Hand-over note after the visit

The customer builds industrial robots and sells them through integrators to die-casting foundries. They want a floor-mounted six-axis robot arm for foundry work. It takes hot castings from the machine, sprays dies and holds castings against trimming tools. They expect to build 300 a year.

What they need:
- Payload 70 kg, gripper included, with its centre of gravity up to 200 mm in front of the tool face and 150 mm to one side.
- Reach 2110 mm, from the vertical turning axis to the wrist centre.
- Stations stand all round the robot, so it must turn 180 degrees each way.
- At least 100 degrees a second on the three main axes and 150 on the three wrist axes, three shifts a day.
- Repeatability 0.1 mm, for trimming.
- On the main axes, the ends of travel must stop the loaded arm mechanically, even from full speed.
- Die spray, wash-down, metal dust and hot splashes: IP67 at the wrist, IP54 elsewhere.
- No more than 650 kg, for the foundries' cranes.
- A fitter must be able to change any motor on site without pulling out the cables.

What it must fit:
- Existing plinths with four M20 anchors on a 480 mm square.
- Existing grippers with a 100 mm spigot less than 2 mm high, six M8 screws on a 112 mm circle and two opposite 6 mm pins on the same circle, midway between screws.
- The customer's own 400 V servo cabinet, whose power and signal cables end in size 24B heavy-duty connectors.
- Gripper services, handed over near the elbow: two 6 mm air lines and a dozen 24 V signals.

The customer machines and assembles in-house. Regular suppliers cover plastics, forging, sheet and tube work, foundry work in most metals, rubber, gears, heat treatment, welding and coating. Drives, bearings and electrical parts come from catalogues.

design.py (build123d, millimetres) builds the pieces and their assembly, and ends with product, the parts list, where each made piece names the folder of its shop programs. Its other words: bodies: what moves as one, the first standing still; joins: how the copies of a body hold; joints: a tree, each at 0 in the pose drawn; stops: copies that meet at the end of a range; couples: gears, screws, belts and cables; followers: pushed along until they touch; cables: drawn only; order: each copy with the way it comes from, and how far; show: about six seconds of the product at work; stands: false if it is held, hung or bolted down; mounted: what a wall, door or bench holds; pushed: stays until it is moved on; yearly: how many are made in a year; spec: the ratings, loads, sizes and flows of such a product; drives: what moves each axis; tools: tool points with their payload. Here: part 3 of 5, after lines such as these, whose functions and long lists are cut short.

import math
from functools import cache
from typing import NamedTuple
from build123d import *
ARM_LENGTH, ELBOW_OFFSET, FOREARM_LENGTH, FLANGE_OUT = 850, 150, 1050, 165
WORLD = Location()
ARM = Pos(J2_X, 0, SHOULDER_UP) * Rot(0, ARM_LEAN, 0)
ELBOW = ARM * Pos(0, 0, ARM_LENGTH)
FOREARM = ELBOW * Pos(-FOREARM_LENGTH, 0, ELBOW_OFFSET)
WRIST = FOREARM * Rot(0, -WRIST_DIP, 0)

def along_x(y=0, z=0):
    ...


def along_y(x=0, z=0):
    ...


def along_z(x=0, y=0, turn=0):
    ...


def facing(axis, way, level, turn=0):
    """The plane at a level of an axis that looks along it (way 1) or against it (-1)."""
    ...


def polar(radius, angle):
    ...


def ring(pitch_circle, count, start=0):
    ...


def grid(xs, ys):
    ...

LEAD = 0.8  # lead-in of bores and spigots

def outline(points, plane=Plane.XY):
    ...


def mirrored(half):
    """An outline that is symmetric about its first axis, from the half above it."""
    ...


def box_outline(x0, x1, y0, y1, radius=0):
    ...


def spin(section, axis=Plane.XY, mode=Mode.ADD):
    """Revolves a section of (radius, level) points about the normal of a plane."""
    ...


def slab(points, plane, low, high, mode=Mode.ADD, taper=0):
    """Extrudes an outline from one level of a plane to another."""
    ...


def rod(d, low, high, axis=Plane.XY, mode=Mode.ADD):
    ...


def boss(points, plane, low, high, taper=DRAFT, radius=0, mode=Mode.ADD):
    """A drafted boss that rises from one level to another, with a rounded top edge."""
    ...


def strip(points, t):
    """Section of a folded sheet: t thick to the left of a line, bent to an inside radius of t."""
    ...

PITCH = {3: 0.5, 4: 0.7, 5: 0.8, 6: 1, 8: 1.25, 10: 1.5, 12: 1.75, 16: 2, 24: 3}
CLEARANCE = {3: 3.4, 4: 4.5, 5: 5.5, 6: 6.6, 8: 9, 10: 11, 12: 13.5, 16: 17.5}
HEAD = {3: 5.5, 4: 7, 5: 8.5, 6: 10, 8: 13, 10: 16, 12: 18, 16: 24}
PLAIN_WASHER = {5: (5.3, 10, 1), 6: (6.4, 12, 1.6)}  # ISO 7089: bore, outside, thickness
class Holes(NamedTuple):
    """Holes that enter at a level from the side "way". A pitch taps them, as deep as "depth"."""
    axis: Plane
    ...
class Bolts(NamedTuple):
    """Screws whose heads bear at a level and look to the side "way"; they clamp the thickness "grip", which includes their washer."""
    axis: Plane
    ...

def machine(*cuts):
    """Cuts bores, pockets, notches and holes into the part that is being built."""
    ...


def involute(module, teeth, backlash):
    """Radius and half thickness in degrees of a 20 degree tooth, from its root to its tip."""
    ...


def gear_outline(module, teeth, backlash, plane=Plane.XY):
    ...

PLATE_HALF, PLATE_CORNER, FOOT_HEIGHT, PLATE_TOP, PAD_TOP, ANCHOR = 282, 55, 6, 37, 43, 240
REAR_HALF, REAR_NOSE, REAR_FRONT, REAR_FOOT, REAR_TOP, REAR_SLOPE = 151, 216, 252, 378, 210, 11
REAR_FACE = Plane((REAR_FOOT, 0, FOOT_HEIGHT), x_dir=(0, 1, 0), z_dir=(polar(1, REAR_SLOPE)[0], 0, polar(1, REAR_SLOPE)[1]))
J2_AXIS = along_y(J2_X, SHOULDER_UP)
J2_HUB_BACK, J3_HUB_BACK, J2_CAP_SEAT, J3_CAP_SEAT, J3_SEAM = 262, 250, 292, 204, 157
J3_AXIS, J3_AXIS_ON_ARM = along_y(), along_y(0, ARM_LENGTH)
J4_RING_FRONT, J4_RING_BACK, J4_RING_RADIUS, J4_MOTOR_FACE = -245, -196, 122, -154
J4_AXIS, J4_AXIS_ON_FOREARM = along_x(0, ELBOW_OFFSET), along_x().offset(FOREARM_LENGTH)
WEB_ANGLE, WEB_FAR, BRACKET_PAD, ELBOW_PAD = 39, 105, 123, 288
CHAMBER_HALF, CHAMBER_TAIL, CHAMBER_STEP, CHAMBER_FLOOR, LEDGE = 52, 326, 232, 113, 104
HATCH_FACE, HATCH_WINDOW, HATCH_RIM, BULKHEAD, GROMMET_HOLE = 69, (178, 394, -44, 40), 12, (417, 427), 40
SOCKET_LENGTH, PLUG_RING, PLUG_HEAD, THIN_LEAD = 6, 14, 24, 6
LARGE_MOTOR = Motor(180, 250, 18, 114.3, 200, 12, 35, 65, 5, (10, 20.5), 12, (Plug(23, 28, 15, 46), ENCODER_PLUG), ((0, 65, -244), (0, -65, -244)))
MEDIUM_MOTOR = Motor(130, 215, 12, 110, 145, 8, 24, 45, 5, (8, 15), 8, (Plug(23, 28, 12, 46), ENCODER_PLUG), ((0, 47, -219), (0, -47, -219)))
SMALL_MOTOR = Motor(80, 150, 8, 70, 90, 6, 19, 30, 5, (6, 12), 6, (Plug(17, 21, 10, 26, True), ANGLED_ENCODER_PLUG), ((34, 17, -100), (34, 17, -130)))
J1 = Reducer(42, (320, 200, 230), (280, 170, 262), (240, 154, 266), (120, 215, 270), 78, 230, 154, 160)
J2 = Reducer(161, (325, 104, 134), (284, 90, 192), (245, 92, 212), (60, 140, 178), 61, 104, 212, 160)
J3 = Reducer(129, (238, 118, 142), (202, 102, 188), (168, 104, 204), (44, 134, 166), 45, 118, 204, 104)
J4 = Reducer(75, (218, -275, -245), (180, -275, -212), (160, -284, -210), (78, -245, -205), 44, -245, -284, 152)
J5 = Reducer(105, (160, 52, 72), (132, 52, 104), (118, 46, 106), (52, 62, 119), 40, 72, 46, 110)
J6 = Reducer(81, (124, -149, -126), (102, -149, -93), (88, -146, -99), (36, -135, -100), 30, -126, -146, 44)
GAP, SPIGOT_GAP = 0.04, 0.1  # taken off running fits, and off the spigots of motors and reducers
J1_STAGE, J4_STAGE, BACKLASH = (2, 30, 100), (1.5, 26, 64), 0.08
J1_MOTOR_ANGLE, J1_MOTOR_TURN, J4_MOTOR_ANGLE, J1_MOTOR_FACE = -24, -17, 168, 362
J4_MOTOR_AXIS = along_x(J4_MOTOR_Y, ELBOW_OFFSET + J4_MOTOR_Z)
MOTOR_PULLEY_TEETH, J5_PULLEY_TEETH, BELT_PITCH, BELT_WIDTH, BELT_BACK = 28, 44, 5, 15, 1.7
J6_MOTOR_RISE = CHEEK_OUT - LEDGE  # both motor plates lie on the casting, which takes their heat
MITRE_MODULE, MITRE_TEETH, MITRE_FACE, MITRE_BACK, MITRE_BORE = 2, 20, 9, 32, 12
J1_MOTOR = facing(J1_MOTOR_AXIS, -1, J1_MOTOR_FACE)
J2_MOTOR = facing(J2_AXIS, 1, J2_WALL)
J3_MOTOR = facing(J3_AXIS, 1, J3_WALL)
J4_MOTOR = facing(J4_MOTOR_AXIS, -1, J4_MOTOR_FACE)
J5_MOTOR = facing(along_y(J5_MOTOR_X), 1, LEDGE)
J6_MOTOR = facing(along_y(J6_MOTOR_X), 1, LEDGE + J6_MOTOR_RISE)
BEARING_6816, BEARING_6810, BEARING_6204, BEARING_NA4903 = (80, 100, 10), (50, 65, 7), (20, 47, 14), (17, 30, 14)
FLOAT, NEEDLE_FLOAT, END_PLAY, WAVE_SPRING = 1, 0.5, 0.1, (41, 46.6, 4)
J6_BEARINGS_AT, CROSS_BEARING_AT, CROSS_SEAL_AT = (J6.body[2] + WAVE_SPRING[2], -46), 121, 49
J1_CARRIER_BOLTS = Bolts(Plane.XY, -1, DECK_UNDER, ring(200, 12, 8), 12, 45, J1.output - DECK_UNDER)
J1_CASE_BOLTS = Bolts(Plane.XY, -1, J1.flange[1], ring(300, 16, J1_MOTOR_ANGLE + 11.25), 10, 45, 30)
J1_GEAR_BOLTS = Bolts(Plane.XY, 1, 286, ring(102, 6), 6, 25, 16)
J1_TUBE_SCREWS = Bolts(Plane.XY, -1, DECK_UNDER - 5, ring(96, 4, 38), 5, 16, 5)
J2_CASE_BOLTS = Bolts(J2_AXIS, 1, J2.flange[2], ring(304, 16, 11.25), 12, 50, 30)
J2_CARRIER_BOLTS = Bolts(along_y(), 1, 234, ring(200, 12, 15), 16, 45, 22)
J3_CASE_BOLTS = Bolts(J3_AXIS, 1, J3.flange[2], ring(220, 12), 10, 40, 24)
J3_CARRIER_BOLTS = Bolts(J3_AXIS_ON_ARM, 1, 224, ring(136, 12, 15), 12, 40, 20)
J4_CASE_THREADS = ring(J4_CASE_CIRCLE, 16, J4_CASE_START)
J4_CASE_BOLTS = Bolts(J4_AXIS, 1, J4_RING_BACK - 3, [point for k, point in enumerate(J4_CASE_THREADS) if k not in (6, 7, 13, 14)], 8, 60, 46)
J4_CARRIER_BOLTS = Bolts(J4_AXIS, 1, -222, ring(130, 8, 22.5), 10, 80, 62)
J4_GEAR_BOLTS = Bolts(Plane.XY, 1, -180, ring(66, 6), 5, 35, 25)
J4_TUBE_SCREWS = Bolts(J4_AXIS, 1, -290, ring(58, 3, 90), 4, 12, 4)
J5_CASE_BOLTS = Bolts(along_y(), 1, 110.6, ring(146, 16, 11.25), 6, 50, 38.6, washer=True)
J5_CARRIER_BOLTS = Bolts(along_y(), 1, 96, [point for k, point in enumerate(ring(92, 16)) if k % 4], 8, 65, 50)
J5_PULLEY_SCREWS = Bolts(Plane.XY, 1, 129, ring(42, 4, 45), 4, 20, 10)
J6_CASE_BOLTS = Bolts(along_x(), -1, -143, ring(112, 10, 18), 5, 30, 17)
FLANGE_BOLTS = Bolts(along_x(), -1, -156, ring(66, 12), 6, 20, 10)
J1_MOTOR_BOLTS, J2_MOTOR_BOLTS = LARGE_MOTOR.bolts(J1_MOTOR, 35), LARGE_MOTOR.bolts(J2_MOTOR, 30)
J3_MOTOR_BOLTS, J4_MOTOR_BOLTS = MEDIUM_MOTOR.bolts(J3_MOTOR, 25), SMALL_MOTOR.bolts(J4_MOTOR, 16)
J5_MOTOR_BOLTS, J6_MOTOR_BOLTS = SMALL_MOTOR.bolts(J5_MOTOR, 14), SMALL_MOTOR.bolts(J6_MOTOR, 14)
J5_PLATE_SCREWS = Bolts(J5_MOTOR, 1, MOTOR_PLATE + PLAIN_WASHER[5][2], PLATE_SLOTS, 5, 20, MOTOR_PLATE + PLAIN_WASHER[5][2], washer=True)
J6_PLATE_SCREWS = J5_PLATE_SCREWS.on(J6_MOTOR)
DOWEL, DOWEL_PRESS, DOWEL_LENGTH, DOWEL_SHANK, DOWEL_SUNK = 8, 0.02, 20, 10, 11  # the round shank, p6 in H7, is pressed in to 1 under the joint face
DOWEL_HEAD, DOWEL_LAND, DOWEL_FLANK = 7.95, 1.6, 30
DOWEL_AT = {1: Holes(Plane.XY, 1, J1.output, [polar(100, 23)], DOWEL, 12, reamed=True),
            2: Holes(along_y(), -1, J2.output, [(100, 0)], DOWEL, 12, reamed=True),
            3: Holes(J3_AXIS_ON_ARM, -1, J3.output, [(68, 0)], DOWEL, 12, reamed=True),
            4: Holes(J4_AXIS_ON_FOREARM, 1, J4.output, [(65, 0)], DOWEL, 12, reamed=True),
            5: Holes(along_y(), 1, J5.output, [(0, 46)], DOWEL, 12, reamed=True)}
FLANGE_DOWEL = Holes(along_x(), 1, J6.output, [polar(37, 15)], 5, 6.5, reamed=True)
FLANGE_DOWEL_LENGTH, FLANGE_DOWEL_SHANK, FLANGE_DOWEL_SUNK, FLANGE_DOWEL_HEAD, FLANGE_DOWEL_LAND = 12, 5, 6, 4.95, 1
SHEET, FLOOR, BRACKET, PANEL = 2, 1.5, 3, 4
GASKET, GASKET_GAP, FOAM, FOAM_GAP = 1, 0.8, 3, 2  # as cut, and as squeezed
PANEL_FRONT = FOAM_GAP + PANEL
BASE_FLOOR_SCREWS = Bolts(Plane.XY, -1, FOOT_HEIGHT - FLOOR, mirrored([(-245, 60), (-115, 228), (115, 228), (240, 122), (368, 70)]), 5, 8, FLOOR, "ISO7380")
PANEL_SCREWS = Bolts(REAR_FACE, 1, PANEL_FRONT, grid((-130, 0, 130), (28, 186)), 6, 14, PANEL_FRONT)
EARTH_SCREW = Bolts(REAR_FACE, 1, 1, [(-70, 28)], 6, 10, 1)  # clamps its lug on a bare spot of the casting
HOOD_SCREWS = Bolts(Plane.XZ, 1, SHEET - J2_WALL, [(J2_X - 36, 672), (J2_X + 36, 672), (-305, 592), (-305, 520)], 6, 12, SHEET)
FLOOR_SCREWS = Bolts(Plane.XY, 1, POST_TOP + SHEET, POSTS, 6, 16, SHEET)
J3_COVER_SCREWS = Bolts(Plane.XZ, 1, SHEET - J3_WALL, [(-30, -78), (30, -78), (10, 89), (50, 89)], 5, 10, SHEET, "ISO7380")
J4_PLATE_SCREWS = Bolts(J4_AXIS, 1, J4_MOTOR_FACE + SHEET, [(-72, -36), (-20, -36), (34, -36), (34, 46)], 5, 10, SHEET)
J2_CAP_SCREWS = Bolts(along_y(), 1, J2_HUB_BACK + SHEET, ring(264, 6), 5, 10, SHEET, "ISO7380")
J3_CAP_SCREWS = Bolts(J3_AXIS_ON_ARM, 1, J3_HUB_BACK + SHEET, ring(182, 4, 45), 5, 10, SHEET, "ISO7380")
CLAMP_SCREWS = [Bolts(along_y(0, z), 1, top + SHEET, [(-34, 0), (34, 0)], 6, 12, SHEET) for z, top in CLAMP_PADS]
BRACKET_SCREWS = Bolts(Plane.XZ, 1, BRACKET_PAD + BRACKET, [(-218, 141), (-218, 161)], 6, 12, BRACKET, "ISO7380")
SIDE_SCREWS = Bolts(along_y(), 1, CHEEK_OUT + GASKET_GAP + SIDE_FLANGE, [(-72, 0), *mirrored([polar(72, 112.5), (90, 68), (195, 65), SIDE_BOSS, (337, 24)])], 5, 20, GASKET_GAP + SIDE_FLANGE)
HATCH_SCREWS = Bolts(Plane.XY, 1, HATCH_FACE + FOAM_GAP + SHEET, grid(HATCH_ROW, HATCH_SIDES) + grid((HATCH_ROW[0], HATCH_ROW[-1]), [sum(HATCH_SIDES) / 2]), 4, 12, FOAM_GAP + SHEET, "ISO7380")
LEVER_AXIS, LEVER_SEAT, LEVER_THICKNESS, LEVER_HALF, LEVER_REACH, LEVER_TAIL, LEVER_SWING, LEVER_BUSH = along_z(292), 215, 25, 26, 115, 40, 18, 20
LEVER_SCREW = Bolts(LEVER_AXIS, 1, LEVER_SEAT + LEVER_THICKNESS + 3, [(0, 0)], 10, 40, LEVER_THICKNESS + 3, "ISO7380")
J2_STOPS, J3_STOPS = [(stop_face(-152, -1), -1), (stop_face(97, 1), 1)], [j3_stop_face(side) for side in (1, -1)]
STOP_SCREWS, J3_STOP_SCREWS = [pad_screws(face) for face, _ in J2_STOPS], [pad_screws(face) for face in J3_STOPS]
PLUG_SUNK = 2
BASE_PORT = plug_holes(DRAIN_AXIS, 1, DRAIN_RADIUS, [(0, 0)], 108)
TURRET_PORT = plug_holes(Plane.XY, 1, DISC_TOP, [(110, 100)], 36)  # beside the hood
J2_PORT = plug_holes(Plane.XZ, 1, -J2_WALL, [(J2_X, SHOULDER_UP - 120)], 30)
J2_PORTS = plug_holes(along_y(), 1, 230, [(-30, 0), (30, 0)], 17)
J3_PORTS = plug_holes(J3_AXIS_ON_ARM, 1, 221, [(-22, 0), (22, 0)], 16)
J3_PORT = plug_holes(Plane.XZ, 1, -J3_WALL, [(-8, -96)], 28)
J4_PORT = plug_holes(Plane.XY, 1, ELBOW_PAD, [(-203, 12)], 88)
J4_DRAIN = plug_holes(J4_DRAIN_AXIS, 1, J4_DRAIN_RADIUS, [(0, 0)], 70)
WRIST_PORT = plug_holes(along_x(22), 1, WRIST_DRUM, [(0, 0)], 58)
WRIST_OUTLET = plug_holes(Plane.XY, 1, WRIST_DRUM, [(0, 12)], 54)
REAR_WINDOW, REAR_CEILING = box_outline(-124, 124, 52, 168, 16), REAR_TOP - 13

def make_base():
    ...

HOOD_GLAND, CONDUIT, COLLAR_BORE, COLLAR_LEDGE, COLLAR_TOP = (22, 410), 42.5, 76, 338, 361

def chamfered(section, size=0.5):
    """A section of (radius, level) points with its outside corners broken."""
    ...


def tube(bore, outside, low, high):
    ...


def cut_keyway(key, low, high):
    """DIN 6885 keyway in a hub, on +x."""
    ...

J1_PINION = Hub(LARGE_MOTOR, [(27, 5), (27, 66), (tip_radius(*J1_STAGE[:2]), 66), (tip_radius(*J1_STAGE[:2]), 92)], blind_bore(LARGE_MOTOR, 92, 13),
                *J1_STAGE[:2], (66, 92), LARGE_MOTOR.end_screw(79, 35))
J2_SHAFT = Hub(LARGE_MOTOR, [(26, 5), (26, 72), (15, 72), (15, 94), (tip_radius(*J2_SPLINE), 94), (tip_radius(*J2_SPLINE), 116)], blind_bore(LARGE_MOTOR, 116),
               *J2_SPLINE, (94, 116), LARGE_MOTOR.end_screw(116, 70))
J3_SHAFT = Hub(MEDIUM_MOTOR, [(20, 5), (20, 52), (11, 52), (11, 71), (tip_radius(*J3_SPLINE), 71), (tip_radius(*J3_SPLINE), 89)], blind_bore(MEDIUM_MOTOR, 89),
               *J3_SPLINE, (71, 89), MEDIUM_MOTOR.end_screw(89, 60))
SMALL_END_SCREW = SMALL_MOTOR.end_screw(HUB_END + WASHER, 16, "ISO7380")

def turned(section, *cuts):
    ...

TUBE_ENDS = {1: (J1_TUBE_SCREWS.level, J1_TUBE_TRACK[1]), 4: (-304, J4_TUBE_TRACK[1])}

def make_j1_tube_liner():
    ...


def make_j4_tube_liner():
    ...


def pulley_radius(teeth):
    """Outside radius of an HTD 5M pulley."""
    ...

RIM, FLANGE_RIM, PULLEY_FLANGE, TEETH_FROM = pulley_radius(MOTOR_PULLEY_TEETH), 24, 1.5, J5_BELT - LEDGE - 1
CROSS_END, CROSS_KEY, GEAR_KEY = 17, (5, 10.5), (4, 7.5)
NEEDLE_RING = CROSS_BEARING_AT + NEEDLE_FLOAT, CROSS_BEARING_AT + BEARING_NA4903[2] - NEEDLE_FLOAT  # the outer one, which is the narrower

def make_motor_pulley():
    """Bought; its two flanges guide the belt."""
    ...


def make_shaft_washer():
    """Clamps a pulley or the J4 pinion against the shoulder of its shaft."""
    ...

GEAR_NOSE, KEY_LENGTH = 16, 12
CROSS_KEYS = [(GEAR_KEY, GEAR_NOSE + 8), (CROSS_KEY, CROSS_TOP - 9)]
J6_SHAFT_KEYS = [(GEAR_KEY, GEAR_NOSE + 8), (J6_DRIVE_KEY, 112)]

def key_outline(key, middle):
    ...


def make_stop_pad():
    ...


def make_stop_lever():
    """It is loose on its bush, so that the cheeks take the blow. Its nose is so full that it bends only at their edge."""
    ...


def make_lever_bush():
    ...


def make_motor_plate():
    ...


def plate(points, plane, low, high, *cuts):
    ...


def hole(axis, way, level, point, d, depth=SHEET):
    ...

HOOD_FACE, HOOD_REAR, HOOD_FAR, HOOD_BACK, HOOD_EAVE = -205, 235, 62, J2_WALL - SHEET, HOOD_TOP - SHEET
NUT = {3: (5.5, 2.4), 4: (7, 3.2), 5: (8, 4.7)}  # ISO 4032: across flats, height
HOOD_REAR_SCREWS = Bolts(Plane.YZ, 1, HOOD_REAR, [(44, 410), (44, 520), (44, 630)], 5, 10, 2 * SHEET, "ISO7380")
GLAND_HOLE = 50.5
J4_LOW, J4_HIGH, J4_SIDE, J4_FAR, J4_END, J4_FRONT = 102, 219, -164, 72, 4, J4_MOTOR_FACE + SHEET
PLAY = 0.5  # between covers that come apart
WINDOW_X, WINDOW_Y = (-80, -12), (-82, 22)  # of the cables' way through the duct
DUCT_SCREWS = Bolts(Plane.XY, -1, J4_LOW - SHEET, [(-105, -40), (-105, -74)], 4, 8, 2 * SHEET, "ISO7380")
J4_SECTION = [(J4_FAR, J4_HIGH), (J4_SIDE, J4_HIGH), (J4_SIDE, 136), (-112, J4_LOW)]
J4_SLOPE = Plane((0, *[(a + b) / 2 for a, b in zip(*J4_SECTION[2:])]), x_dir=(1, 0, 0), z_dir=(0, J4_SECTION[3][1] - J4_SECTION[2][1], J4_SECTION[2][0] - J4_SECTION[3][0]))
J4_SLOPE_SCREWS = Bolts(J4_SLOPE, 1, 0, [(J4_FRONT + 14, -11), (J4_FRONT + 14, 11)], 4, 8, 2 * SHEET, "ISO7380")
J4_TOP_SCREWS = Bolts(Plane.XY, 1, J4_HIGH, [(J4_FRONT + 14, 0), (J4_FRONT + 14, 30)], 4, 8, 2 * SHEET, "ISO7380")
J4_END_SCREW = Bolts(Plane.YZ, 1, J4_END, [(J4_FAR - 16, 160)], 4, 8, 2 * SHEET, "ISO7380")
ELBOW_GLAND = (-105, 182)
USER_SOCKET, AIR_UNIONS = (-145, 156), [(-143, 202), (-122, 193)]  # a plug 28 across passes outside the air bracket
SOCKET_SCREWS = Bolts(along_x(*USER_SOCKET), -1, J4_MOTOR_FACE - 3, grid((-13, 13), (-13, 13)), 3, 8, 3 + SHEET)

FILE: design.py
def make_j4_cover_bottom():
    """A tray that stays on the elbow with the gland and the cables when the lid comes off."""
    inside, z = J4_END - SHEET, J4_END_SCREW.points[0][1]
    with BuildPart() as part:
        slab(strip([(J4_SECTION[3][0] + 1.1 + PLAY, J4_LOW), (J4_FAR, J4_LOW), (J4_FAR, J4_HIGH - SHEET - PLAY)], SHEET), Plane.YZ, J4_FRONT, inside - PLAY)
        slab(box_outline(inside - 6, inside, J4_FAR - SHEET, J4_FAR), Plane.XY, z - 22, z + 22, Mode.SUBTRACT)
        slab(strip([(inside, J4_FAR - 26), (inside, J4_FAR), (inside - 20, J4_FAR)], SHEET), Plane.XY, z - 20, z + 20)
        slab(box_outline(*WINDOW_X, *WINDOW_Y, 8), Plane.XY, J4_LOW, J4_LOW + SHEET, Mode.SUBTRACT)
        machine(hole(along_y(*ELBOW_GLAND), 1, J4_FAR, (0, 0), GLAND_HOLE), J4_END_SCREW.clear(), DUCT_SCREWS.clear())
    return part.part


def make_j4_cover_end():
    return plate(box_outline(J4_SIDE, J4_FAR, J4_LOW, J4_HIGH, 2 * SHEET), Plane.YZ, J4_END - SHEET, J4_END, J4_END_SCREW.clear())


def make_j4_cover_plate():
    """Front wall of the J4 cover, with the user sockets and two tabs for the lid's screws."""
    tab = strip([(J4_MOTOR_FACE, -16), (J4_MOTOR_FACE, -SHEET), (J4_FRONT + 22, -SHEET)][::-1], SHEET)
    with BuildPart() as part:
        slab([(*p, SHEET) for p in (*J4_SECTION, (J4_FAR, J4_LOW))], Plane.YZ, J4_MOTOR_FACE, J4_FRONT)
        for face, low, high in ((J4_SLOPE, -19, 19), (Plane.XY.offset(J4_HIGH), -8, 38)):
            across = Plane(face.origin, x_dir=face.x_dir, z_dir=-face.y_dir)
            slab(box_outline(J4_MOTOR_FACE, J4_FRONT, -8, 1), across, -high - SHEET, -low + SHEET, Mode.SUBTRACT)
            slab(tab, across, -high, -low)
        slab(box_outline(-41, 41, -41, 41, 4), J4_MOTOR_AXIS, J4_MOTOR_FACE, J4_FRONT, Mode.SUBTRACT)
        rod(56, J4_MOTOR_FACE, J4_FRONT, J4_AXIS, Mode.SUBTRACT)
        machine(*[screws.clear() for screws in (J4_PLATE_SCREWS, J4_SLOPE_SCREWS, J4_TOP_SCREWS, SOCKET_SCREWS)], hole(along_x(), 1, J4_FRONT, USER_SOCKET, 24),
                *[hole(along_x(), 1, J4_FRONT, point, 12.2) for point in AIR_UNIONS])
    return part.part


BRIDGE, BRIDGE_HALF = -143, (24, 28)


def make_grommet_bridge():
    """Stands over the mouth of the J4 tube, and holds the grommet that keeps the twist of J4 from the conduit."""
    across, up = BRIDGE_HALF
    section = [(J4_FRONT, ELBOW_OFFSET + up), (BRIDGE, ELBOW_OFFSET + up), (BRIDGE, ELBOW_OFFSET - up), (J4_FRONT, ELBOW_OFFSET - up)]
    return plate(strip(section, SHEET), Plane.XZ, -across, across, hole(J4_AXIS, 1, BRIDGE + SHEET, (0, 0), GROMMET_HOLE))


def make_air_bracket():
    """An anchor beside the J4 ring, to which the user ties the hoses that go on to the tool."""
    with BuildPart() as part:
        slab(strip([(-229, -BRACKET_PAD - BRACKET), (-197, -BRACKET_PAD - BRACKET), (-171, -BRACKET_PAD + 3)], BRACKET), Plane.XY, 129, 173)
        tongue = Plane((-171, -BRACKET_PAD + 3, 151), x_dir=(26, 6, 0), z_dir=(6, -26, 0))
        machine(BRACKET_SCREWS.clear(), Holes(tongue, 1, 0, grid((-16, -7), (-13, 0, 13)), 5, BRACKET, through=True))
    return part.part


BOX_HALF, BOX_LOW, BOX_TOP, BOX_END = REAR_HALF + 1, 14, REAR_TOP + 1, 625
BOX_INSIDE = BOX_HALF - SHEET
BOX_SCREWS = [Bolts(Plane.XZ, side, side * BOX_HALF, [(367, 167), (392, 42)], 4, 6, SHEET, "ISO7380") for side in (1, -1)]
BOX_TOP_SCREWS = Bolts(Plane.XY, 1, BOX_TOP, [(364, -70), (364, 70)], 4, 6, SHEET, "ISO7380")
# On the connector panel
MAIN_SOCKETS, AIR_INLETS, BATTERY_GROMMET, BOARD_AT, BOARD_SIZE, STANDOFF = [(-54, 138), (-54, 82)], [(27, 148), (27, 120)], (70, 70), (88, 108), (76, 96), 10
MAIN_SOCKET_SCREWS = Bolts(REAR_FACE, 1, PANEL_FRONT + 5, [(x + u, y + v) for x, y in MAIN_SOCKETS for u, v in grid((-65, 65), (-16, 16))], 4, 10, 5)
BOARD_HOLES, BOARD_THICKNESS, BOARD_CORNER, BATTERY_PLUG, LEAD_HOLE = grid((-33, 33), (-43, 43)), 1.6, 3, (6, -36), 10
CELL_ROWS = (26, 6)
BATTERY_LEAD = BATTERY_GROMMET[0] - BOARD_AT[0], BATTERY_GROMMET[1] - BOARD_AT[1]
BOARD_SCREWS = Bolts(REAR_FACE, 1, PANEL_FRONT + STANDOFF - PANEL + BOARD_THICKNESS, [(BOARD_AT[0] + u, BOARD_AT[1] + v) for u, v in BOARD_HOLES], 3, 6, BOARD_THICKNESS)
BATTERY_EARS, EAR, BATTERY_HEIGHT = grid((-24, 24), (-61, 61)), 3, 34
BATTERY_SCREWS = Bolts(REAR_FACE, 1, PANEL_FRONT + GASKET_GAP + EAR, [(BOARD_AT[0] + u, BOARD_AT[1] + v) for u, v in BATTERY_EARS], 4, 8, GASKET_GAP + EAR)
EARTH_NOTCH = box_outline(-80, -38, 0, 39, 5)
PANEL_THREADS = [screws.tapped(PANEL) for screws in (*BOX_SCREWS, BOX_TOP_SCREWS, MAIN_SOCKET_SCREWS, BATTERY_SCREWS)]


def rear_x(z, off):
    """Where the plane "off" behind the base's sloping face passes the height z."""
    return REAR_FOOT - (z - FOOT_HEIGHT) * math.tan(math.radians(REAR_SLOPE)) + off / math.cos(math.radians(REAR_SLOPE))


def make_rear_box():
    with BuildPart() as part:
        slab(strip([(BOX_HALF, BOX_LOW), (BOX_HALF, BOX_TOP), (-BOX_HALF, BOX_TOP), (-BOX_HALF, BOX_LOW)], SHEET), Plane.YZ, 330, BOX_END - SHEET)
        eave = BOX_TOP - 2 * SHEET
        slab([(320, BOX_LOW), (rear_x(BOX_LOW, 2), BOX_LOW), (rear_x(eave, 2), eave), (rear_x(eave, 2), BOX_TOP), (320, BOX_TOP)], Plane.XZ, -160, 160, Mode.SUBTRACT)
        machine(*[screws.clear() for screws in (*BOX_SCREWS, BOX_TOP_SCREWS)])
    return part.part


def make_rear_box_end():
    """With an arch for the cables from the cabinet."""
    corners = [(-BOX_HALF, BOX_LOW), (-100, BOX_LOW), (-100, 80, 20), (20, 80, 20), (20, BOX_LOW), (BOX_HALF, BOX_LOW), (BOX_HALF, BOX_TOP, 2 * SHEET), (-BOX_HALF, BOX_TOP, 2 * SHEET)]
    return plate(corners, Plane.YZ, BOX_END - SHEET, BOX_END)


def make_connector_panel():
    back, lid = PANEL_FRONT - PANEL, BOX_TOP - SHEET
    with BuildPart() as part:
        slab(strip([(-BOX_INSIDE, 34), (-BOX_INSIDE, back), (BOX_INSIDE, back), (BOX_INSIDE, 34)], PANEL), Plane(REAR_FACE.origin, x_dir=REAR_FACE.x_dir, z_dir=-REAR_FACE.y_dir), -196, -14)
        slab(strip([(376, lid), (rear_x(lid, back), lid), (rear_x(180, back), 180)], PANEL), Plane.XZ, -100, 100)
        for x, y in MAIN_SOCKETS:  # cut-out of size 24B housings, 112 x 35
            slab(box_outline(x - 56, x + 56, y - 17.5, y + 17.5, 2), REAR_FACE, back, PANEL_FRONT, Mode.SUBTRACT)
        slab(EARTH_NOTCH, REAR_FACE, back, PANEL_FRONT, Mode.SUBTRACT)
        machine(PANEL_SCREWS.clear(), *PANEL_THREADS, Holes(REAR_FACE, 1, PANEL_FRONT, BOARD_SCREWS.points, 4.2, PANEL, through=True),
                Holes(REAR_FACE, 1, PANEL_FRONT, AIR_INLETS, 12.2, PANEL, through=True), hole(REAR_FACE, 1, PANEL_FRONT, BATTERY_GROMMET, 12, PANEL))
    return part.part


def make_panel_gasket():
    """Closed-cell EPDM foam, which takes up the unevenness of the cast face."""
    with BuildPart() as part:
        slab(box_outline(-142, 142, 16, 196, 6), REAR_FACE, 0, FOAM)
        for opening in (REAR_WINDOW, EARTH_NOTCH):
            slab(opening, REAR_FACE, 0, FOAM, Mode.SUBTRACT)
        machine(PANEL_SCREWS.clear())
    return part.part


def make_battery_board():
    """Keeps the turn counts of the six encoders."""
    with BuildPart() as part:
        with BuildSketch():
            RectangleRounded(*BOARD_SIZE, BOARD_CORNER)
            with Locations(*BOARD_HOLES):
                Circle(1.6, mode=Mode.SUBTRACT)
            with Locations(*[(side * 23.24, row - side * 6) for row in CELL_ROWS for side in (1, -1)]):  # pegs of the cell holders
                Circle(1.32, mode=Mode.SUBTRACT)
            with Locations(BATTERY_LEAD):
                Circle(LEAD_HOLE / 2, mode=Mode.SUBTRACT)
        extrude(amount=BOARD_THICKNESS)
    return part.part


def battery_rim(low, high):
    slab(box_outline(-45, 45, -67, 67, 8), Plane.XY, low, high)
    machine(Holes(Plane.XY, 1, high, BATTERY_EARS, CLEARANCE[4], high - low, through=True))


BATTERY_ROOM = box_outline(-40, 40, -51, 51, 4)


def make_battery_cover():
    with BuildPart() as part:
        boss(box_outline(-43, 43, -54, 54, 7), Plane.XY, GASKET_GAP, BATTERY_HEIGHT, radius=4)
        battery_rim(GASKET_GAP, GASKET_GAP + EAR)
        boss(BATTERY_ROOM, Plane.XY, GASKET_GAP, BATTERY_HEIGHT - EAR, radius=1.5, mode=Mode.SUBTRACT)
    return part.part


def make_battery_gasket():
    with BuildPart() as part:
        battery_rim(0, GASKET)
        slab(BATTERY_ROOM, Plane.XY, 0, GASKET, Mode.SUBTRACT)
    return part.part


def make_shoulder_cap():
    return turned([(0, J2_HUB_BACK), (142, J2_HUB_BACK), (142, J2_HUB_BACK + SHEET), (0, J2_HUB_BACK + SHEET)], J2_CAP_SCREWS.local.clear())


def make_elbow_cap():
    return turned([(0, J3_HUB_BACK), (99, J3_HUB_BACK), (99, J3_HUB_BACK + SHEET), (0, J3_HUB_BACK + SHEET)], J3_CAP_SCREWS.local.clear())


HARNESS, LINER, HARNESS_X, SQUEEZE = 40, (52, 20), 200, 1  # the tied bundle; side and thickness of its liner
HARNESS_SCREWS = Bolts(along_z(HARNESS_X, turn=90), 1, FOOT_HEIGHT + NUT[5][1] + SHEET, [(-43, 0), (43, 0)], 5, 8, SHEET)
CONDUIT_SADDLE, HARNESS_SADDLE = CONDUIT - SQUEEZE, LINER[0] - SQUEEZE - NUT[5][1]
LINER_AXIS = along_x(0, FOOT_HEIGHT + LINER[0] / 2).offset(HARNESS_X - LINER[1] / 2)


def saddle(width, high, screws):
    half, foot = width / 2 + 1, screws.points[1][0] + 9
    return plate(strip([(-foot, 0), (-half, 0), (-half, high), (half, high), (half, 0), (foot, 0)], SHEET), Plane.XZ, -12, 12, screws.local._replace(level=SHEET).clear())


def make_conduit_clamp():
    """Holds the conduit on the lower arm."""
    return saddle(CONDUIT - 1.5, CONDUIT_SADDLE, CLAMP_SCREWS[0])


def make_harness_clamp():
    """Keeps the twist of J1 from the sockets."""
    return saddle(LINER[0] - 2, HARNESS_SADDLE, HARNESS_SCREWS)


def make_harness_liner():
    """A slit rubber block, 2 smaller in the bore than the bundle, which the saddle squeezes shut. Its top is bonded to the saddle, so that it cannot creep out."""
    half = LINER[0] / 2
    with BuildPart() as part:
        slab(box_outline(-half, half, -half, half, 4), Plane.XY, 0, LINER[1])
        rod(HARNESS - 2, 0, LINER[1], mode=Mode.SUBTRACT)
        slab(box_outline(0, half + 1, -SQUEEZE / 2, SQUEEZE / 2), Plane.XY, 0, LINER[1], Mode.SUBTRACT)
    return part.part


def make_base_floor():
    """Shuts the base from below against splashes, and drains by two holes."""
    corners = mirrored([(-256, 90, 30), (-168, 168, 30), (-104, 274, 10), (104, 274, 10), (168, 168, 30), (225, 146, 30), (REAR_FOOT - 2, 146, 8)])
    return plate(corners, Plane.XY, FOOT_HEIGHT - FLOOR, FOOT_HEIGHT, BASE_FLOOR_SCREWS.clear(), HARNESS_SCREWS._replace(level=FOOT_HEIGHT).clear(),
                 Holes(Plane.XY, 1, FOOT_HEIGHT, [(-205, 0), (330, 0)], 8, FLOOR, through=True))


# ---------------------------------------------------------------- bought parts
def hex_socket(across, level, depth):
    extrude(outline(ring(across / math.cos(math.radians(30)), 6), Plane.XY.offset(level)), -depth, mode=Mode.SUBTRACT)


@cache
def make_screw(standard, d, length):
    button = standard == "ISO7380"
    radius, high = ((0.95 if d < 6 else 0.875) * d, 0.55 * d) if button else (HEAD[d] / 2, d)
    crown = [(radius, 0.08 * d), (0.8 * radius, 0.62 * high), (0.42 * radius, high)] if button else [(radius, 0.9 * d), (radius - 0.1 * d, d)]
    with BuildPart() as part:
        spin([(0, -length), (d / 2 - 0.5, -length), (d / 2, 0.5 - length), (d / 2, 0), (radius, 0), *crown, (0, high)])
        hex_socket((0.6 if button else 0.8) * d, high, 0.55 * high)
    return part.part


@cache
def make_plug():
    with BuildPart() as part:
        spin(chamfered(tube(0, 10, -8, 0)))
        hex_socket(5, 0, 4)
    return part.part


def diamond_pin(d, length, shank_length, across, land, lead):
    """A diamond pin, with its lands toward +y and -y."""
    shank, head, slope = (d + DOWEL_PRESS) / 2, across / 2, math.tan(math.radians(DOWEL_FLANK))
    waist = land / 2 + slope * math.sqrt(head ** 2 - (land / 2) ** 2)
    with BuildPart() as part:
        spin(chamfered([(0, 0), (shank, 0), (shank, shank_length), (head, shank_length), (head, length), (0, length)], lead))
        for side in (1, -1):
            slab(mirrored([(side * waist, 0), (0, waist / slope), (side * d, waist / slope)]), Plane.XY, shank_length, length, Mode.SUBTRACT)
    return part.part


@cache
def make_dowel():
    return diamond_pin(DOWEL, DOWEL_LENGTH, DOWEL_SHANK, DOWEL_HEAD, DOWEL_LAND, LEAD)


def make_flange_dowel():
    return diamond_pin(FLANGE_DOWEL.d, FLANGE_DOWEL_LENGTH, FLANGE_DOWEL_SHANK, FLANGE_DOWEL_HEAD, FLANGE_DOWEL_LAND, 0.5)


@cache
def make_washer(d):
    bore, outside, thickness = PLAIN_WASHER[d]
    return turned(tube(bore, outside, 0, thickness))


@cache
def make_key(key):
    return plate(key_outline(key, 0), Plane.YZ, -key[0], 0)


@cache
def make_o_ring(bore, cord):
    with BuildPart() as part:
        Torus((bore + cord) / 2, cord / 2)
    return part.part


@cache
def make_bearing(size, inner):
    """A ring of a deep-groove bearing."""
    bore, outside, width = size
    play = 0 if inner else GAP
    land, crest, half = bore / 2 + 0.16 * (outside - bore) + play, bore / 2 + 0.34 * (outside - bore) + play, width / 4 + play
    seat = (bore if inner else outside) / 2
    track = [(land, 0), (land, width / 2 - half), (crest, width / 2 - half), (crest, width / 2 + half), (land, width / 2 + half), (land, width)]
    return turned(chamfered([(seat, width), (seat, 0), *track], 0.3))


def make_needle_ring(inner):
    """A ring of the needle bearing."""
    (bore, outside, width), track = BEARING_NA4903, 22
    return turned(chamfered(tube(bore, track, CROSS_BEARING_AT, CROSS_BEARING_AT + width) if inner else tube(track + GAP, outside, *NEEDLE_RING), 0.3))


def make_wave_spring():
    bore, outside, height = WAVE_SPRING
    return turned(tube(bore, outside, 0, height))


def make_lip_seal(size):
    bore, outside, width = size
    tight = outside / 2 + 0.125  # the rubber jacket's allowance for its press fit
    return turned([(tight, 0), (tight, width), (bore / 2 + 0.5, width), (bore / 2 - 0.15, width - 2), (bore / 2 - 0.15, 2), (bore / 2 + 1.5, 1), (bore / 2 + 2, width - 1.5), (outside / 2 - 1.5, width - 1.5), (outside / 2 - 1.5, 0)])


def face_groove(seal, face):
    level, bore, cord = seal
    spin(tube(bore - 0.7, bore + 2 * cord + 0.7, face, face + math.copysign(0.8 * cord, level - face)), mode=Mode.SUBTRACT)


@cache
def make_motor(motor):
    half, end, brake = motor.size / 2, -motor.length, 0.2 * motor.size - motor.length
    flat = motor.pitch_circle / 2 - HEAD[motor.bolt] / 2 - 1.5
    with BuildPart() as part:
        slab(box_outline(-half, half, -half, half, 0.16 * motor.size), Plane.XY, -motor.flange, 0)
        spin(chamfered(tube(0, motor.spigot - SPIGOT_GAP, -2, 3)))
        with BuildSketch(Plane.XY.offset(-motor.flange)):  # stator housing
            Rectangle(motor.size - 2, motor.size - 2)
            Rectangle(2 * flat, 2 * flat, rotation=45, mode=Mode.INTERSECT)
        extrude(amount=0.58 * end + motor.flange)
        rod(0.84 * motor.size, brake, 0.5 * end)
        spin(chamfered(tube(0, 0.46 * motor.size, end, 0.7 * end), 3))  # encoder
        for k, plug in enumerate(motor.plugs):
            socket, width = motor.socket(k), plug.thread / 2 + 0.5
            slab(box_outline(-width, width, -width, max(width, brake + 3 - socket.origin.Z), 2), socket, -0.2 * motor.size, 0)
            rod(plug.thread, 0, SOCKET_LENGTH, socket)
        rod(motor.shaft + 5 + 2 * GAP, 0.6 * end, 3, mode=Mode.SUBTRACT)
        rod(0.5 * motor.size + 1, 0.55 * end - GAP, 0.15 * end + GAP, mode=Mode.SUBTRACT)
        face_groove(motor.seal, 0)
        machine(motor.bolts(Plane.XY, 0).clear())
    return part.part


@cache
def make_motor_plug(plug):
    body, grip = plug.thread / 2, plug.lead / 2 + 2.5
    top = PLUG_HEAD + grip + 1 if plug.angled else plug.tail - 14
    with BuildPart() as part:
        spin([(0, SOCKET_LENGTH + 0.5), (body, SOCKET_LENGTH + 0.5), (body, 0), (plug.ring / 2, 0), (plug.ring / 2, PLUG_RING), (body, PLUG_RING), (body, top, 2), (0, top)])
        root = -plug.tail if plug.angled else top - plug.tail
        spin([(0, root), (grip, root), (grip, 0, 1.5), (0, 0)], Plane(plug.outlet))  # cord grip
    return part.part


@cache
def make_motor_rotor(motor):
    end, (width, back) = -motor.length, motor.key
    with BuildPart() as part:
        rod(motor.shaft + 5, 0.6 * end + 1, motor.shoulder)
        rod(0.5 * motor.size, 0.55 * end, 0.15 * end)
        spin(chamfered(tube(0, motor.shaft - GAP / 2, 0, motor.shaft_end)))
        slab(box_outline(-width / 2 + 0.01, width / 2 - 0.01, motor.shoulder + 3, motor.shaft_end - 4, width / 2 - 0.01), Plane.YZ, 0, back)
        machine(motor.shaft_thread)
    return part.part


def race(part, low, high, play):
    d, middle = part[0] / 2 + play, (max(part[1], low) + min(part[2], high)) / 2
    return [(0, part[1] - play), (d, part[1] - play), (d, middle - 6 - play), (d + 2, middle - 6 - play), (d + 2, middle + 6 + play), (d, middle + 6 + play), (d, part[2] + play), (0, part[2] + play)]


def make_reducer_case(reducer, *cuts):
    with BuildPart() as part:
        spin(chamfered(tube(0, reducer.body[0] - SPIGOT_GAP, *reducer.body[1:]), LEAD))
        spin(chamfered(tube(0, *reducer.flange), LEAD))
        spin(race((reducer.carrier[0] - GAP, *reducer.carrier[1:]), *reducer.body[1:], GAP), mode=Mode.SUBTRACT)
        rod(reducer.input[0] + 5, *reducer.body[1:], mode=Mode.SUBTRACT)
        way = 1 if reducer.output == reducer.carrier[2] else -1
        rod(reducer.carrier[0] + 2 * GAP, reducer.output, reducer.output + 20 * way, mode=Mode.SUBTRACT)
        level, bore, cord = reducer.case_seal
        spin(tube(bore, reducer.body[0] + 1, level - 0.7 * cord, level + 0.7 * cord), mode=Mode.SUBTRACT)
        machine(*[cut.local for cut in cuts])
    return part.part


def make_reducer_carrier(reducer, *cuts):
    with BuildPart() as part:
        spin(chamfered(race((reducer.carrier[0] - SPIGOT_GAP, *reducer.carrier[1:]), *reducer.body[1:], 0), LEAD))
        spin(race(reducer.input, *reducer.carrier[1:], GAP), mode=Mode.SUBTRACT)
        rod(reducer.bore, *reducer.carrier[1:], mode=Mode.SUBTRACT)
        face_groove(reducer.carrier_seal, reducer.output)
        machine(*[cut.local for cut in cuts])
    return part.part


def make_reducer_input(reducer, bore, *cuts, spline=None, key=None):
    with BuildPart() as part:
        spin(chamfered(race((reducer.input[0] - GAP, *reducer.input[1:]), *reducer.carrier[1:], 0)))
        rod(bore, *reducer.input[1:], mode=Mode.SUBTRACT)
        if spline:
            extrude(scale(gear_outline(*spline, 0), 1.004).moved(Pos(0, 0, reducer.input[1])), reducer.input[2] - reducer.input[1], mode=Mode.SUBTRACT)
            rod(spline[0] * (spline[1] - 1.6), *reducer.input[1:], mode=Mode.SUBTRACT)
        if key:
            cut_keyway(key, *reducer.input[1:])
        machine(*[cut.local for cut in cuts])
    return part.part


def dowel_place(frame, holes, sunk):
    """A diamond pin in its hole, with its lands along the bolt circle."""
    x, y = holes.points[0]
    return frame * holes.local.places()[0] * Pos(0, 0, -sunk) * Rot(0, 0, math.degrees(math.atan2(holes.way * y, x)))


def mate(holes, depth=10):
    """The dowel hole in the other piece."""
    return holes._replace(way=-holes.way, depth=depth)


MITRE_THREAD = Holes(along_x(0, MITRE_BACK - 3), -1, -13, [(0, 0)], 4, 8, PITCH[4], through=True)


def make_mitre_gear():
    cone, slant = MITRE_MODULE * MITRE_TEETH / math.sqrt(2), math.sqrt(0.5)
    toe = 1 - MITRE_FACE / cone
    spot = lambda f, up: (f * (cone + up) * slant, f * (cone - up) * slant)
    virtual = MITRE_TEETH * math.sqrt(2)
    flank = [polar(r, 180 / virtual - half) for r, half in involute(MITRE_MODULE, virtual, 0.2)]
    flank.append((flank[-1][0] + 1, flank[-1][1]))
    with BuildPart() as part:
        spin([(MITRE_BORE / 2, GEAR_NOSE), (spot(toe, -3)[0] - 1, GEAR_NOSE), spot(toe, -3), spot(toe, MITRE_MODULE - 0.05), spot(1, MITRE_MODULE - 0.05), spot(1, -4), (13, 26), (13, MITRE_BACK), (MITRE_BORE / 2, MITRE_BACK)])
        sections = [outline(mirrored([(f * (u - cone), f * v) for u, v in flank]), Plane((f * cone * slant, 0, f * cone * slant), x_dir=(1, 0, -1), z_dir=(1, 0, 1))) for f in (toe - 0.02, 1.02)]
        gap = loft(sections, mode=Mode.PRIVATE)
        with PolarLocations(0, MITRE_TEETH):
            add(gap, mode=Mode.SUBTRACT)
        cut_keyway(GEAR_KEY, 0, MITRE_BACK)
        machine(MITRE_THREAD)
    return part.part


@cache
def make_set_screw():
    with BuildPart() as part:
        spin(chamfered(tube(0, 4, -6, 0), 0.6))
        hex_socket(2, 0, 2)
    return part.part


def make_belt(span, teeth):
    with BuildPart() as part:
        with BuildSketch():
            for out, mode in ((BELT_BACK, Mode.ADD), (0, Mode.SUBTRACT)):
                a, b = pulley_radius(teeth) + out, RIM + out
                turn = math.degrees(math.acos((a - b) / span))
                p, q = Vector(*polar(a, turn)), Vector(*polar(b, turn)) + Vector(span, 0)
                flip = lambda v: Vector(v.X, -v.Y)
                add(Face(Wire([Edge.make_three_point_arc(p, (-a, 0), flip(p)), Edge.make_line(flip(p), flip(q)), Edge.make_three_point_arc(flip(q), (span + b, 0), q), Edge.make_line(q, p)])), mode=mode)
        extrude(amount=BELT_WIDTH)
    return part.part

def make_main_socket():
    """Size 24B bulkhead housing with its insert."""
    with BuildPart() as part:
        slab(box_outline(-70, 70, -21.5, 21.5, 4), Plane.XY, 0, 5)
        slab(box_outline(-60, 60, -21.5, 21.5, 4), Plane.XY, 5, 29)
        slab(box_outline(-54, 54, -16, 16, 2), Plane.XY, -12, 0)
        slab(box_outline(-53, 53, -15, 15, 2), Plane.XY, 12, 29, Mode.SUBTRACT)
        machine(Holes(Plane.XY, 1, 5, grid((-65, 65), (-16, 16)), CLEARANCE[4], 5, through=True))
    return part.part


def make_user_socket():
    with BuildPart() as part:
        slab(box_outline(-17, 17, -17, 17, 4), Plane.XY, 0, 3)
        spin([(0, -14), (11.5, -14), (11.5, 0), (14, 0), (14, 17), (11, 17), (11, 5), (0, 5)])
        machine(Holes(Plane.XY, 1, 3, SOCKET_SCREWS.points, CLEARANCE[3], 3, through=True))
    return part.part


def make_bulkhead(thread, across, out, bore):
    """The body of a gland or air union; its thread passes a wall under z = 0."""
    with BuildPart() as part:
        slab(ring(across / math.cos(math.radians(30)), 6), Plane.XY, 0, 0.3 * out)
        spin([(0, -12), (thread / 2, -12), (thread / 2, 0), (0.46 * across, 0), (0.46 * across, 0.85 * out), (0.4 * across, out), (0, out)])
        rod(bore, -12, out, mode=Mode.SUBTRACT)
    return part.part


BEND_FOOT, BEND_RADIUS, BEND_ANGLE, BEND_SOCKET, CONDUIT_BORE = 10, 50, 45, 22, 36
BEND_END = Pos(BEND_RADIUS, 0, BEND_FOOT) * Rot(0, BEND_ANGLE, 0) * Pos(-BEND_RADIUS, 0, 0)


def make_conduit_bend():
    """A 45 degree conduit fitting; it bends toward +x, and its thread passes a wall under z = 0."""
    with BuildPart() as part:
        slab(ring(56 / math.cos(math.radians(30)), 6), Plane.XY, 0, BEND_FOOT - 1)
        rod(50, -12, BEND_FOOT)
        rod(CONDUIT_BORE, -12, BEND_FOOT, mode=Mode.SUBTRACT)
        with BuildSketch(Plane.XY.offset(BEND_FOOT)) as section:
            Circle(23)
            Circle(CONDUIT_BORE / 2, mode=Mode.SUBTRACT)
        revolve(section.sketch, Axis((BEND_RADIUS, 0, BEND_FOOT), (0, 1, 0)), BEND_ANGLE)
        spin([(CONDUIT_BORE / 2, 0), (26, 0), (26, BEND_SOCKET), (CONDUIT / 2 + 0.5, BEND_SOCKET), (CONDUIT / 2 + 0.5, 3), (CONDUIT_BORE / 2, 3)], Plane(BEND_END))
    return part.part


WRIST_LAY = {(5, 0): (-6, 4.5), (6, 0): (6, 4.5), (5, 1): (-5, -6), (6, 1): (5, -6)}  # by axis, and 0 power or 1 encoder


def make_entry_grommet(near, far):
    """Seals and grips the four wrist leads in a wall; it is pushed in from the side "near"."""
    r, way = GROMMET_HOLE / 2, 1 if far > near else -1
    head, tip = near - 6 * way, far + 4 * way
    holes = [hole(Plane.XY, way, tip, point, SMALL_MOTOR.plugs[k].lead, abs(tip - head)) for (_, k), point in WRIST_LAY.items()]
    return turned([(0, head), (r + 4, head), (r + 4, near), (r + 0.3, near), (r + 0.3, far), (r + 1.5, far), (r - 1, tip), (0, tip)], *holes)


def make_harness_seal():
    """Two rubber halves between steel plates. Four screws swell them against the bundle and the turret's collar, which keeps the twist of J1 and the riser's weight from the plugs."""
    high = COLLAR_TOP - COLLAR_LEDGE - 2
    with BuildPart() as part:
        spin(chamfered(tube(HARNESS - 2, COLLAR_BORE + 0.6, 0, high - 2), 1))
        spin(tube(HARNESS + 8, COLLAR_BORE - 4, high - 2, high))
        for point in ring(60, 4):
            rod(HEAD[4], high, high + 3, along_z(*point))
    return part.part


def make_lock_nut(thread, across):
    with BuildPart() as part:
        slab(ring(across / math.cos(math.radians(30)), 6), Plane.XY, -5, 0)
        rod(thread, -5, 0, mode=Mode.SUBTRACT)
    return part.part


@cache
def make_nut(d):
    across, high = NUT[d]
    with BuildPart() as part:
        slab(ring(across / math.cos(math.radians(30)), 6), Plane.XY, 0, high)
        rod(d, 0, high, mode=Mode.SUBTRACT)
    return part.part


def make_grommet():
    return turned([(2, -PANEL - 2), (6, -PANEL - 2), (7.2, -PANEL), (6, -PANEL), (6, 0), (8, 0), (8, 2), (2, 2)])


def make_earth_lug():
    with BuildPart() as part:
        slab(box_outline(-6, 22, -6, 6, 5), Plane.XY, 0, 1)
        slab(box_outline(12, 26, -4, 4), Plane.XY, 0, 7)
        rod(6.4, 0, 1, mode=Mode.SUBTRACT)
    return part.part


def make_standoff():
    return turned(tube(3, 4.2, 0, STANDOFF))


# ---------------------------------------------------------------- where the drives stand
def on(frame, plane):
    return frame * plane.location


J1_AT, J1_GEAR_AT = WORLD, Rot(0, 0, J1_MOTOR_ANGLE)
J2_AT, J2_OUT = on(WORLD, J2_AXIS), on(ARM, along_y())
J3_AT, J3_OUT = on(ELBOW, J3_AXIS), on(ARM, J3_AXIS_ON_ARM)
J4_AT = on(ELBOW, J4_AXIS)
J4_GEAR_AT = J4_AT * Rot(0, 0, J4_MOTOR_ANGLE)
J5_AT, J5_OUT, J6_AT = on(FOREARM, along_y()), on(WRIST, along_y()), on(WRIST, along_x())
CROSS_AT, J6_SHAFT_AT = J5_OUT * Rot(0, 0, 180 / MITRE_TEETH), on(WRIST, facing(along_x(), -1, 0))
J6_PULLEY_AT = CROSS_AT * Pos(0, 0, LEDGE + J6_MOTOR_RISE)
MOTOR = {1: LARGE_MOTOR, 2: LARGE_MOTOR, 3: MEDIUM_MOTOR, 4: SMALL_MOTOR, 5: SMALL_MOTOR, 6: SMALL_MOTOR}
PLATE_AT = {5: on(FOREARM, J5_MOTOR), 6: on(FOREARM, J6_MOTOR)}
MOTOR_AT = {1: on(WORLD, J1_MOTOR) * Rot(0, 0, 180), 2: on(WORLD, J2_MOTOR), 3: on(ELBOW, J3_MOTOR) * Rot(0, 0, 180),
            4: on(ELBOW, J4_MOTOR), **{n: place * Rot(0, 0, -90) for n, place in PLATE_AT.items()}}  # the sockets of the wrist motors look at the hatch
ROTOR_AT = {**MOTOR_AT, **PLATE_AT, 1: MOTOR_AT[1] * Rot(0, 0, 180 / J1_STAGE[1] + J1_MOTOR_TURN - J1_MOTOR_ANGLE), 4: MOTOR_AT[4] * Rot(0, 0, 180 / J4_STAGE[1] - J4_MOTOR_ANGLE)}
PANEL_AT = on(WORLD, REAR_FACE.offset(PANEL_FRONT))
COVER_FRONT = on(ELBOW, facing(along_x(), -1, J4_MOTOR_FACE))
# The elbow's fitting points at the J3 dog, in the one sector that the lower arm never sweeps.
GLAND_AT = [on(WORLD, along_y(*HOOD_GLAND).offset(HOOD_FAR)), on(ELBOW, facing(along_y(*ELBOW_GLAND), 1, J4_FAR, 155))]
LEVER_AT = on(WORLD, LEVER_AXIS.offset(LEVER_SEAT))
INLET_AT, UNION_AT = [PANEL_AT * Pos(*p) for p in AIR_INLETS], [COVER_FRONT * Pos(y, -z) for y, z in AIR_UNIONS]
USER_SOCKET_AT = COVER_FRONT * Pos(USER_SOCKET[0], -USER_SOCKET[1])
BOARD_PLACE = PANEL_AT * Pos(*BOARD_AT, STANDOFF - PANEL)
LUG_AT = on(WORLD, REAR_FACE) * Pos(*EARTH_SCREW.points[0])

# Holes in the reducers' cases, carriers and inputs
REDUCER = {1: J1, 2: J2, 3: J3, 4: J4, 5: J5, 6: J6}
CASE_HOLES = {1: [J1_CASE_BOLTS.clear()], 2: [J2_CASE_BOLTS.clear()], 3: [J3_CASE_BOLTS.clear()], 4: [J4_CASE_BOLTS._replace(points=J4_CASE_THREADS).tapped()], 5: [J5_CASE_BOLTS.tapped()],
              6: [J6_CASE_BOLTS.sunk(6), J6_CASE_BOLTS.clear()]}
CARRIER_HOLES = {1: [J1_CARRIER_BOLTS.tapped(), mate(DOWEL_AT[1])], 2: [J2_CARRIER_BOLTS.tapped(), mate(DOWEL_AT[2])], 3: [J3_CARRIER_BOLTS.tapped(), mate(DOWEL_AT[3])],
                 4: [J4_CARRIER_BOLTS.sunk(12), J4_CARRIER_BOLTS.clear(), mate(DOWEL_AT[4])], 5: [J5_CARRIER_BOLTS.sunk(10), J5_CARRIER_BOLTS.clear(), mate(DOWEL_AT[5])],
                 6: [FLANGE_BOLTS.tapped(), mate(FLANGE_DOWEL, 7)]}
INPUT_HOLES = {1: [J1_GEAR_BOLTS.tapped()], 4: [J4_GEAR_BOLTS.tapped()], 5: [J5_PULLEY_SCREWS.tapped()]}
CASE_AT = {1: J1_AT, 2: J2_AT, 3: J3_AT, 4: J4_AT, 5: J5_AT, 6: J6_AT}
CARRIER_AT = {1: J1_AT, 2: J2_OUT, 3: J3_OUT, 4: J4_AT, 5: J5_OUT, 6: J6_AT}

# Each set of screws: the body that carries it, and its frames and patterns
SCREWS = {
    "J1 carrier bolt": ("base", [(WORLD, J1_CARRIER_BOLTS)]),
    "J1 tube screw": ("base", [(WORLD, J1_TUBE_SCREWS)]),
    "Base floor screw": ("base", [(WORLD, BASE_FLOOR_SCREWS)]),
    "Harness screw": ("base", [(WORLD, HARNESS_SCREWS)]),
    "Panel screw": ("base", [(WORLD, PANEL_SCREWS)]),
    "Earth screw": ("base", [(WORLD, EARTH_SCREW)]),
    "Main socket screw": ("base", [(WORLD, MAIN_SOCKET_SCREWS)]),
    "Board screw": ("base", [(WORLD, BOARD_SCREWS)]),
    "Battery cover screw": ("base", [(WORLD, BATTERY_SCREWS)]),
    "Rear box screw": ("base", [(WORLD, bolts) for bolts in (*BOX_SCREWS, BOX_TOP_SCREWS)]),
    "Lever screw": ("base", [(WORLD, LEVER_SCREW)]),
    "J1 case bolt": ("turret", [(WORLD, J1_CASE_BOLTS)]),
    "J1 motor bolt": ("turret", [(WORLD, J1_MOTOR_BOLTS)]),
    "J2 case bolt": ("turret", [(WORLD, J2_CASE_BOLTS)]),
    "J2 motor bolt": ("turret", [(WORLD, J2_MOTOR_BOLTS)]),
    "Stop screw": ("turret", [(WORLD, bolts) for bolts in STOP_SCREWS]),
    "Hood floor screw": ("turret", [(WORLD, FLOOR_SCREWS)]),
    "Hood screw": ("turret", [(WORLD, HOOD_SCREWS)]),
    "Hood rear screw": ("turret", [(WORLD, HOOD_REAR_SCREWS)]),
    "J1 gear bolt": ("J1 gear", [(J1_GEAR_AT, J1_GEAR_BOLTS)]),
    "J1 end screw": ("J1 rotor", [(ROTOR_AT[1], J1_PINION.screw)]),
    "J2 end screw": ("J2 rotor", [(ROTOR_AT[2], J2_SHAFT.screw)]),
    "J2 carrier bolt": ("arm", [(ARM, J2_CARRIER_BOLTS)]),
    "J3 carrier bolt": ("arm", [(ARM, J3_CARRIER_BOLTS)]),
    "Cap screw": ("arm", [(ARM, J2_CAP_SCREWS), (ARM, J3_CAP_SCREWS)]),
    "Clamp screw": ("arm", [(ARM, bolts) for bolts in CLAMP_SCREWS]),
    "J3 stop screw": ("arm", [(ARM, bolts) for bolts in J3_STOP_SCREWS]),
    "J3 case bolt": ("elbow", [(ELBOW, J3_CASE_BOLTS)]),
    "J3 motor bolt": ("elbow", [(ELBOW, J3_MOTOR_BOLTS)]),
    "J4 case bolt": ("elbow", [(ELBOW, J4_CASE_BOLTS)]),
    "J4 motor bolt": ("elbow", [(ELBOW, J4_MOTOR_BOLTS)]),
    "J3 cover screw": ("elbow", [(ELBOW, J3_COVER_SCREWS)]),
    "J4 plate screw": ("elbow", [(ELBOW, J4_PLATE_SCREWS)]),
    "J4 cover screw": ("elbow", [(ELBOW, J4_SLOPE_SCREWS), (ELBOW, J4_TOP_SCREWS), (ELBOW, J4_END_SCREW)]),
    "Duct screw": ("elbow", [(ELBOW, DUCT_SCREWS)]),
    "User socket screw": ("elbow", [(ELBOW, SOCKET_SCREWS)]),
    "Bracket screw": ("elbow", [(ELBOW, BRACKET_SCREWS)]),
    "J3 end screw": ("J3 rotor", [(ROTOR_AT[3], J3_SHAFT.screw)]),
    "J4 gear bolt": ("J4 gear", [(J4_GEAR_AT, J4_GEAR_BOLTS)]),
    "J4 end screw": ("J4 rotor", [(ROTOR_AT[4], SMALL_END_SCREW)]),
    "J4 carrier bolt": ("forearm", [(ELBOW, J4_CARRIER_BOLTS)]),
    "J4 tube screw": ("forearm", [(ELBOW, J4_TUBE_SCREWS)]),
    "J5 case bolt": ("forearm", [(FOREARM, J5_CASE_BOLTS)]),
    "J5 motor bolt": ("forearm", [(FOREARM, J5_MOTOR_BOLTS)]),
    "J6 motor bolt": ("forearm", [(FOREARM, J6_MOTOR_BOLTS)]),
    "J5 plate screw": ("forearm", [(FOREARM, J5_PLATE_SCREWS)]),
    "J6 plate screw": ("forearm", [(FOREARM, J6_PLATE_SCREWS)]),
    "Side cover screw": ("forearm", [(FOREARM, SIDE_SCREWS)]),
    "Hatch screw": ("forearm", [(FOREARM, HATCH_SCREWS)]),
    "J5 pulley screw": ("J5 input", [(J5_AT, J5_PULLEY_SCREWS)]),
    "J5 end screw": ("J5 rotor", [(ROTOR_AT[5], SMALL_END_SCREW)]),
    "J6 end screw": ("J6 rotor", [(ROTOR_AT[6], SMALL_END_SCREW)]),
    "Cross shaft screw": ("cross shaft", [(J6_PULLEY_AT, SMALL_END_SCREW)]),
    "J5 carrier bolt": ("wrist", [(WRIST, J5_CARRIER_BOLTS)]),
    "J6 case bolt": ("wrist", [(WRIST, J6_CASE_BOLTS)]),
    "Flange bolt": ("flange", [(WRIST, FLANGE_BOLTS)]),
}
NUTS = {"Harness nut": "Harness screw", "Hood nut": "Hood rear screw", "J4 cover nut": "J4 cover screw", "Duct nut": "Duct screw", "User socket nut": "User socket screw"}
WASHERS = {"J5 case washer": "J5 case bolt", "J5 plate washer": "J5 plate screw", "J6 plate washer": "J6 plate screw"}
PORTS = [("base", WORLD, BASE_PORT), ("turret", WORLD, TURRET_PORT), ("turret", WORLD, J2_PORT), ("arm", ARM, J2_PORTS), ("arm", ARM, J3_PORTS),
         ("elbow", ELBOW, J3_PORT), ("elbow", ELBOW, J4_PORT), ("elbow", ELBOW, J4_DRAIN), ("wrist", WRIST, WRIST_PORT), ("wrist", WRIST, WRIST_OUTLET)]
GREASE_PLUGS = [(body, frame * place * Pos(0, 0, -PLUG_SUNK)) for body, frame, holes in PORTS for place in holes[0].places()]
STOP_PLACES = [*[on(WORLD, face) for face, _ in J2_STOPS], *[on(ARM, face) for face in J3_STOPS]]
DOWEL_PLACES = [dowel_place(CARRIER_AT[n], holes, DOWEL_SUNK) for n, holes in DOWEL_AT.items()]
KEY_PLACES = [shaft * Pos(key[1], 0, middle) for shaft, keys in ((CROSS_AT, CROSS_KEYS), (J6_SHAFT_AT, J6_SHAFT_KEYS)) for key, middle in keys]
WRIST_BEARINGS = [CROSS_AT * Pos(0, 0, MITRE_BACK), *[J6_AT * Pos(0, 0, level) for level in J6_BEARINGS_AT]]
LINER_PLACES = {n: [on(CASE_AT[n], facing(Plane.XY, way, end)) for way, end in zip((-1, 1), ends)] for n, ends in TUBE_ENDS.items()}
PLUG_TURN = {(4, 0): 120, (4, 1): 150, (5, 0): -15}  # the angled plugs' tails are set toward their leads
PLUG_AT = {(n, k): on(MOTOR_AT[n], MOTOR[n].socket(k)) * Rot(0, 0, PLUG_TURN.get((n, k), 0)) for n in MOTOR for k in (0, 1)}


def screw_places(name):
    return [frame * place for frame, bolts in SCREWS[name][1] for place in bolts.places()]


def screw_of(name):
    return SCREWS[name][1][0][1]


def screws(name):
    bolts = screw_of(name)
    return [place * make_screw(bolts.standard, bolts.d, bolts.length) for place in screw_places(name)]


def nuts(name):
    bolts = screw_of(NUTS[name])
    return [place * Pos(0, 0, -bolts.grip - NUT[bolts.d][1]) * make_nut(bolts.d) for place in screw_places(NUTS[name])]


def washers(name):
    d = screw_of(WASHERS[name]).d
    return [place * Pos(0, 0, -PLAIN_WASHER[d][2]) * make_washer(d) for place in screw_places(WASHERS[name])]


def o_ring(place, seal):
    return place * Pos(0, 0, seal[0]) * make_o_ring(*seal[1:])


if __name__ == "__main__":
    motor_pulley, shaft_washer, motor_plate, mitre_gear = make_motor_pulley(), make_shaft_washer(), make_motor_plate(), make_mitre_gear()
    stop_pad, conduit_clamp, j1_tube_liner, j4_tube_liner = make_stop_pad(), make_conduit_clamp(), make_j1_tube_liner(), make_j4_tube_liner()
    air_union, union_nut, gland_nut = make_bulkhead(12, 16, 16, 6.2), make_lock_nut(12, 16), make_lock_nut(50, 58)
    assembly = Compound(children=[
        WORLD * make_base(),  # Base-1
        WORLD * make_base_floor(),  # Base floor-1
        *nuts("Harness nut"),  # Harness nut
        on(WORLD, HARNESS_SCREWS.axis.offset(HARNESS_SCREWS.level - SHEET)) * make_harness_clamp(),  # Harness clamp-1
        on(WORLD, LINER_AXIS) * make_harness_liner(),  # Harness liner-1
        LEVER_AT * make_stop_lever(),  # Stop lever-1
        LEVER_AT * make_lever_bush(),  # Lever bush-1
        WORLD * make_panel_gasket(),  # Panel gasket-1
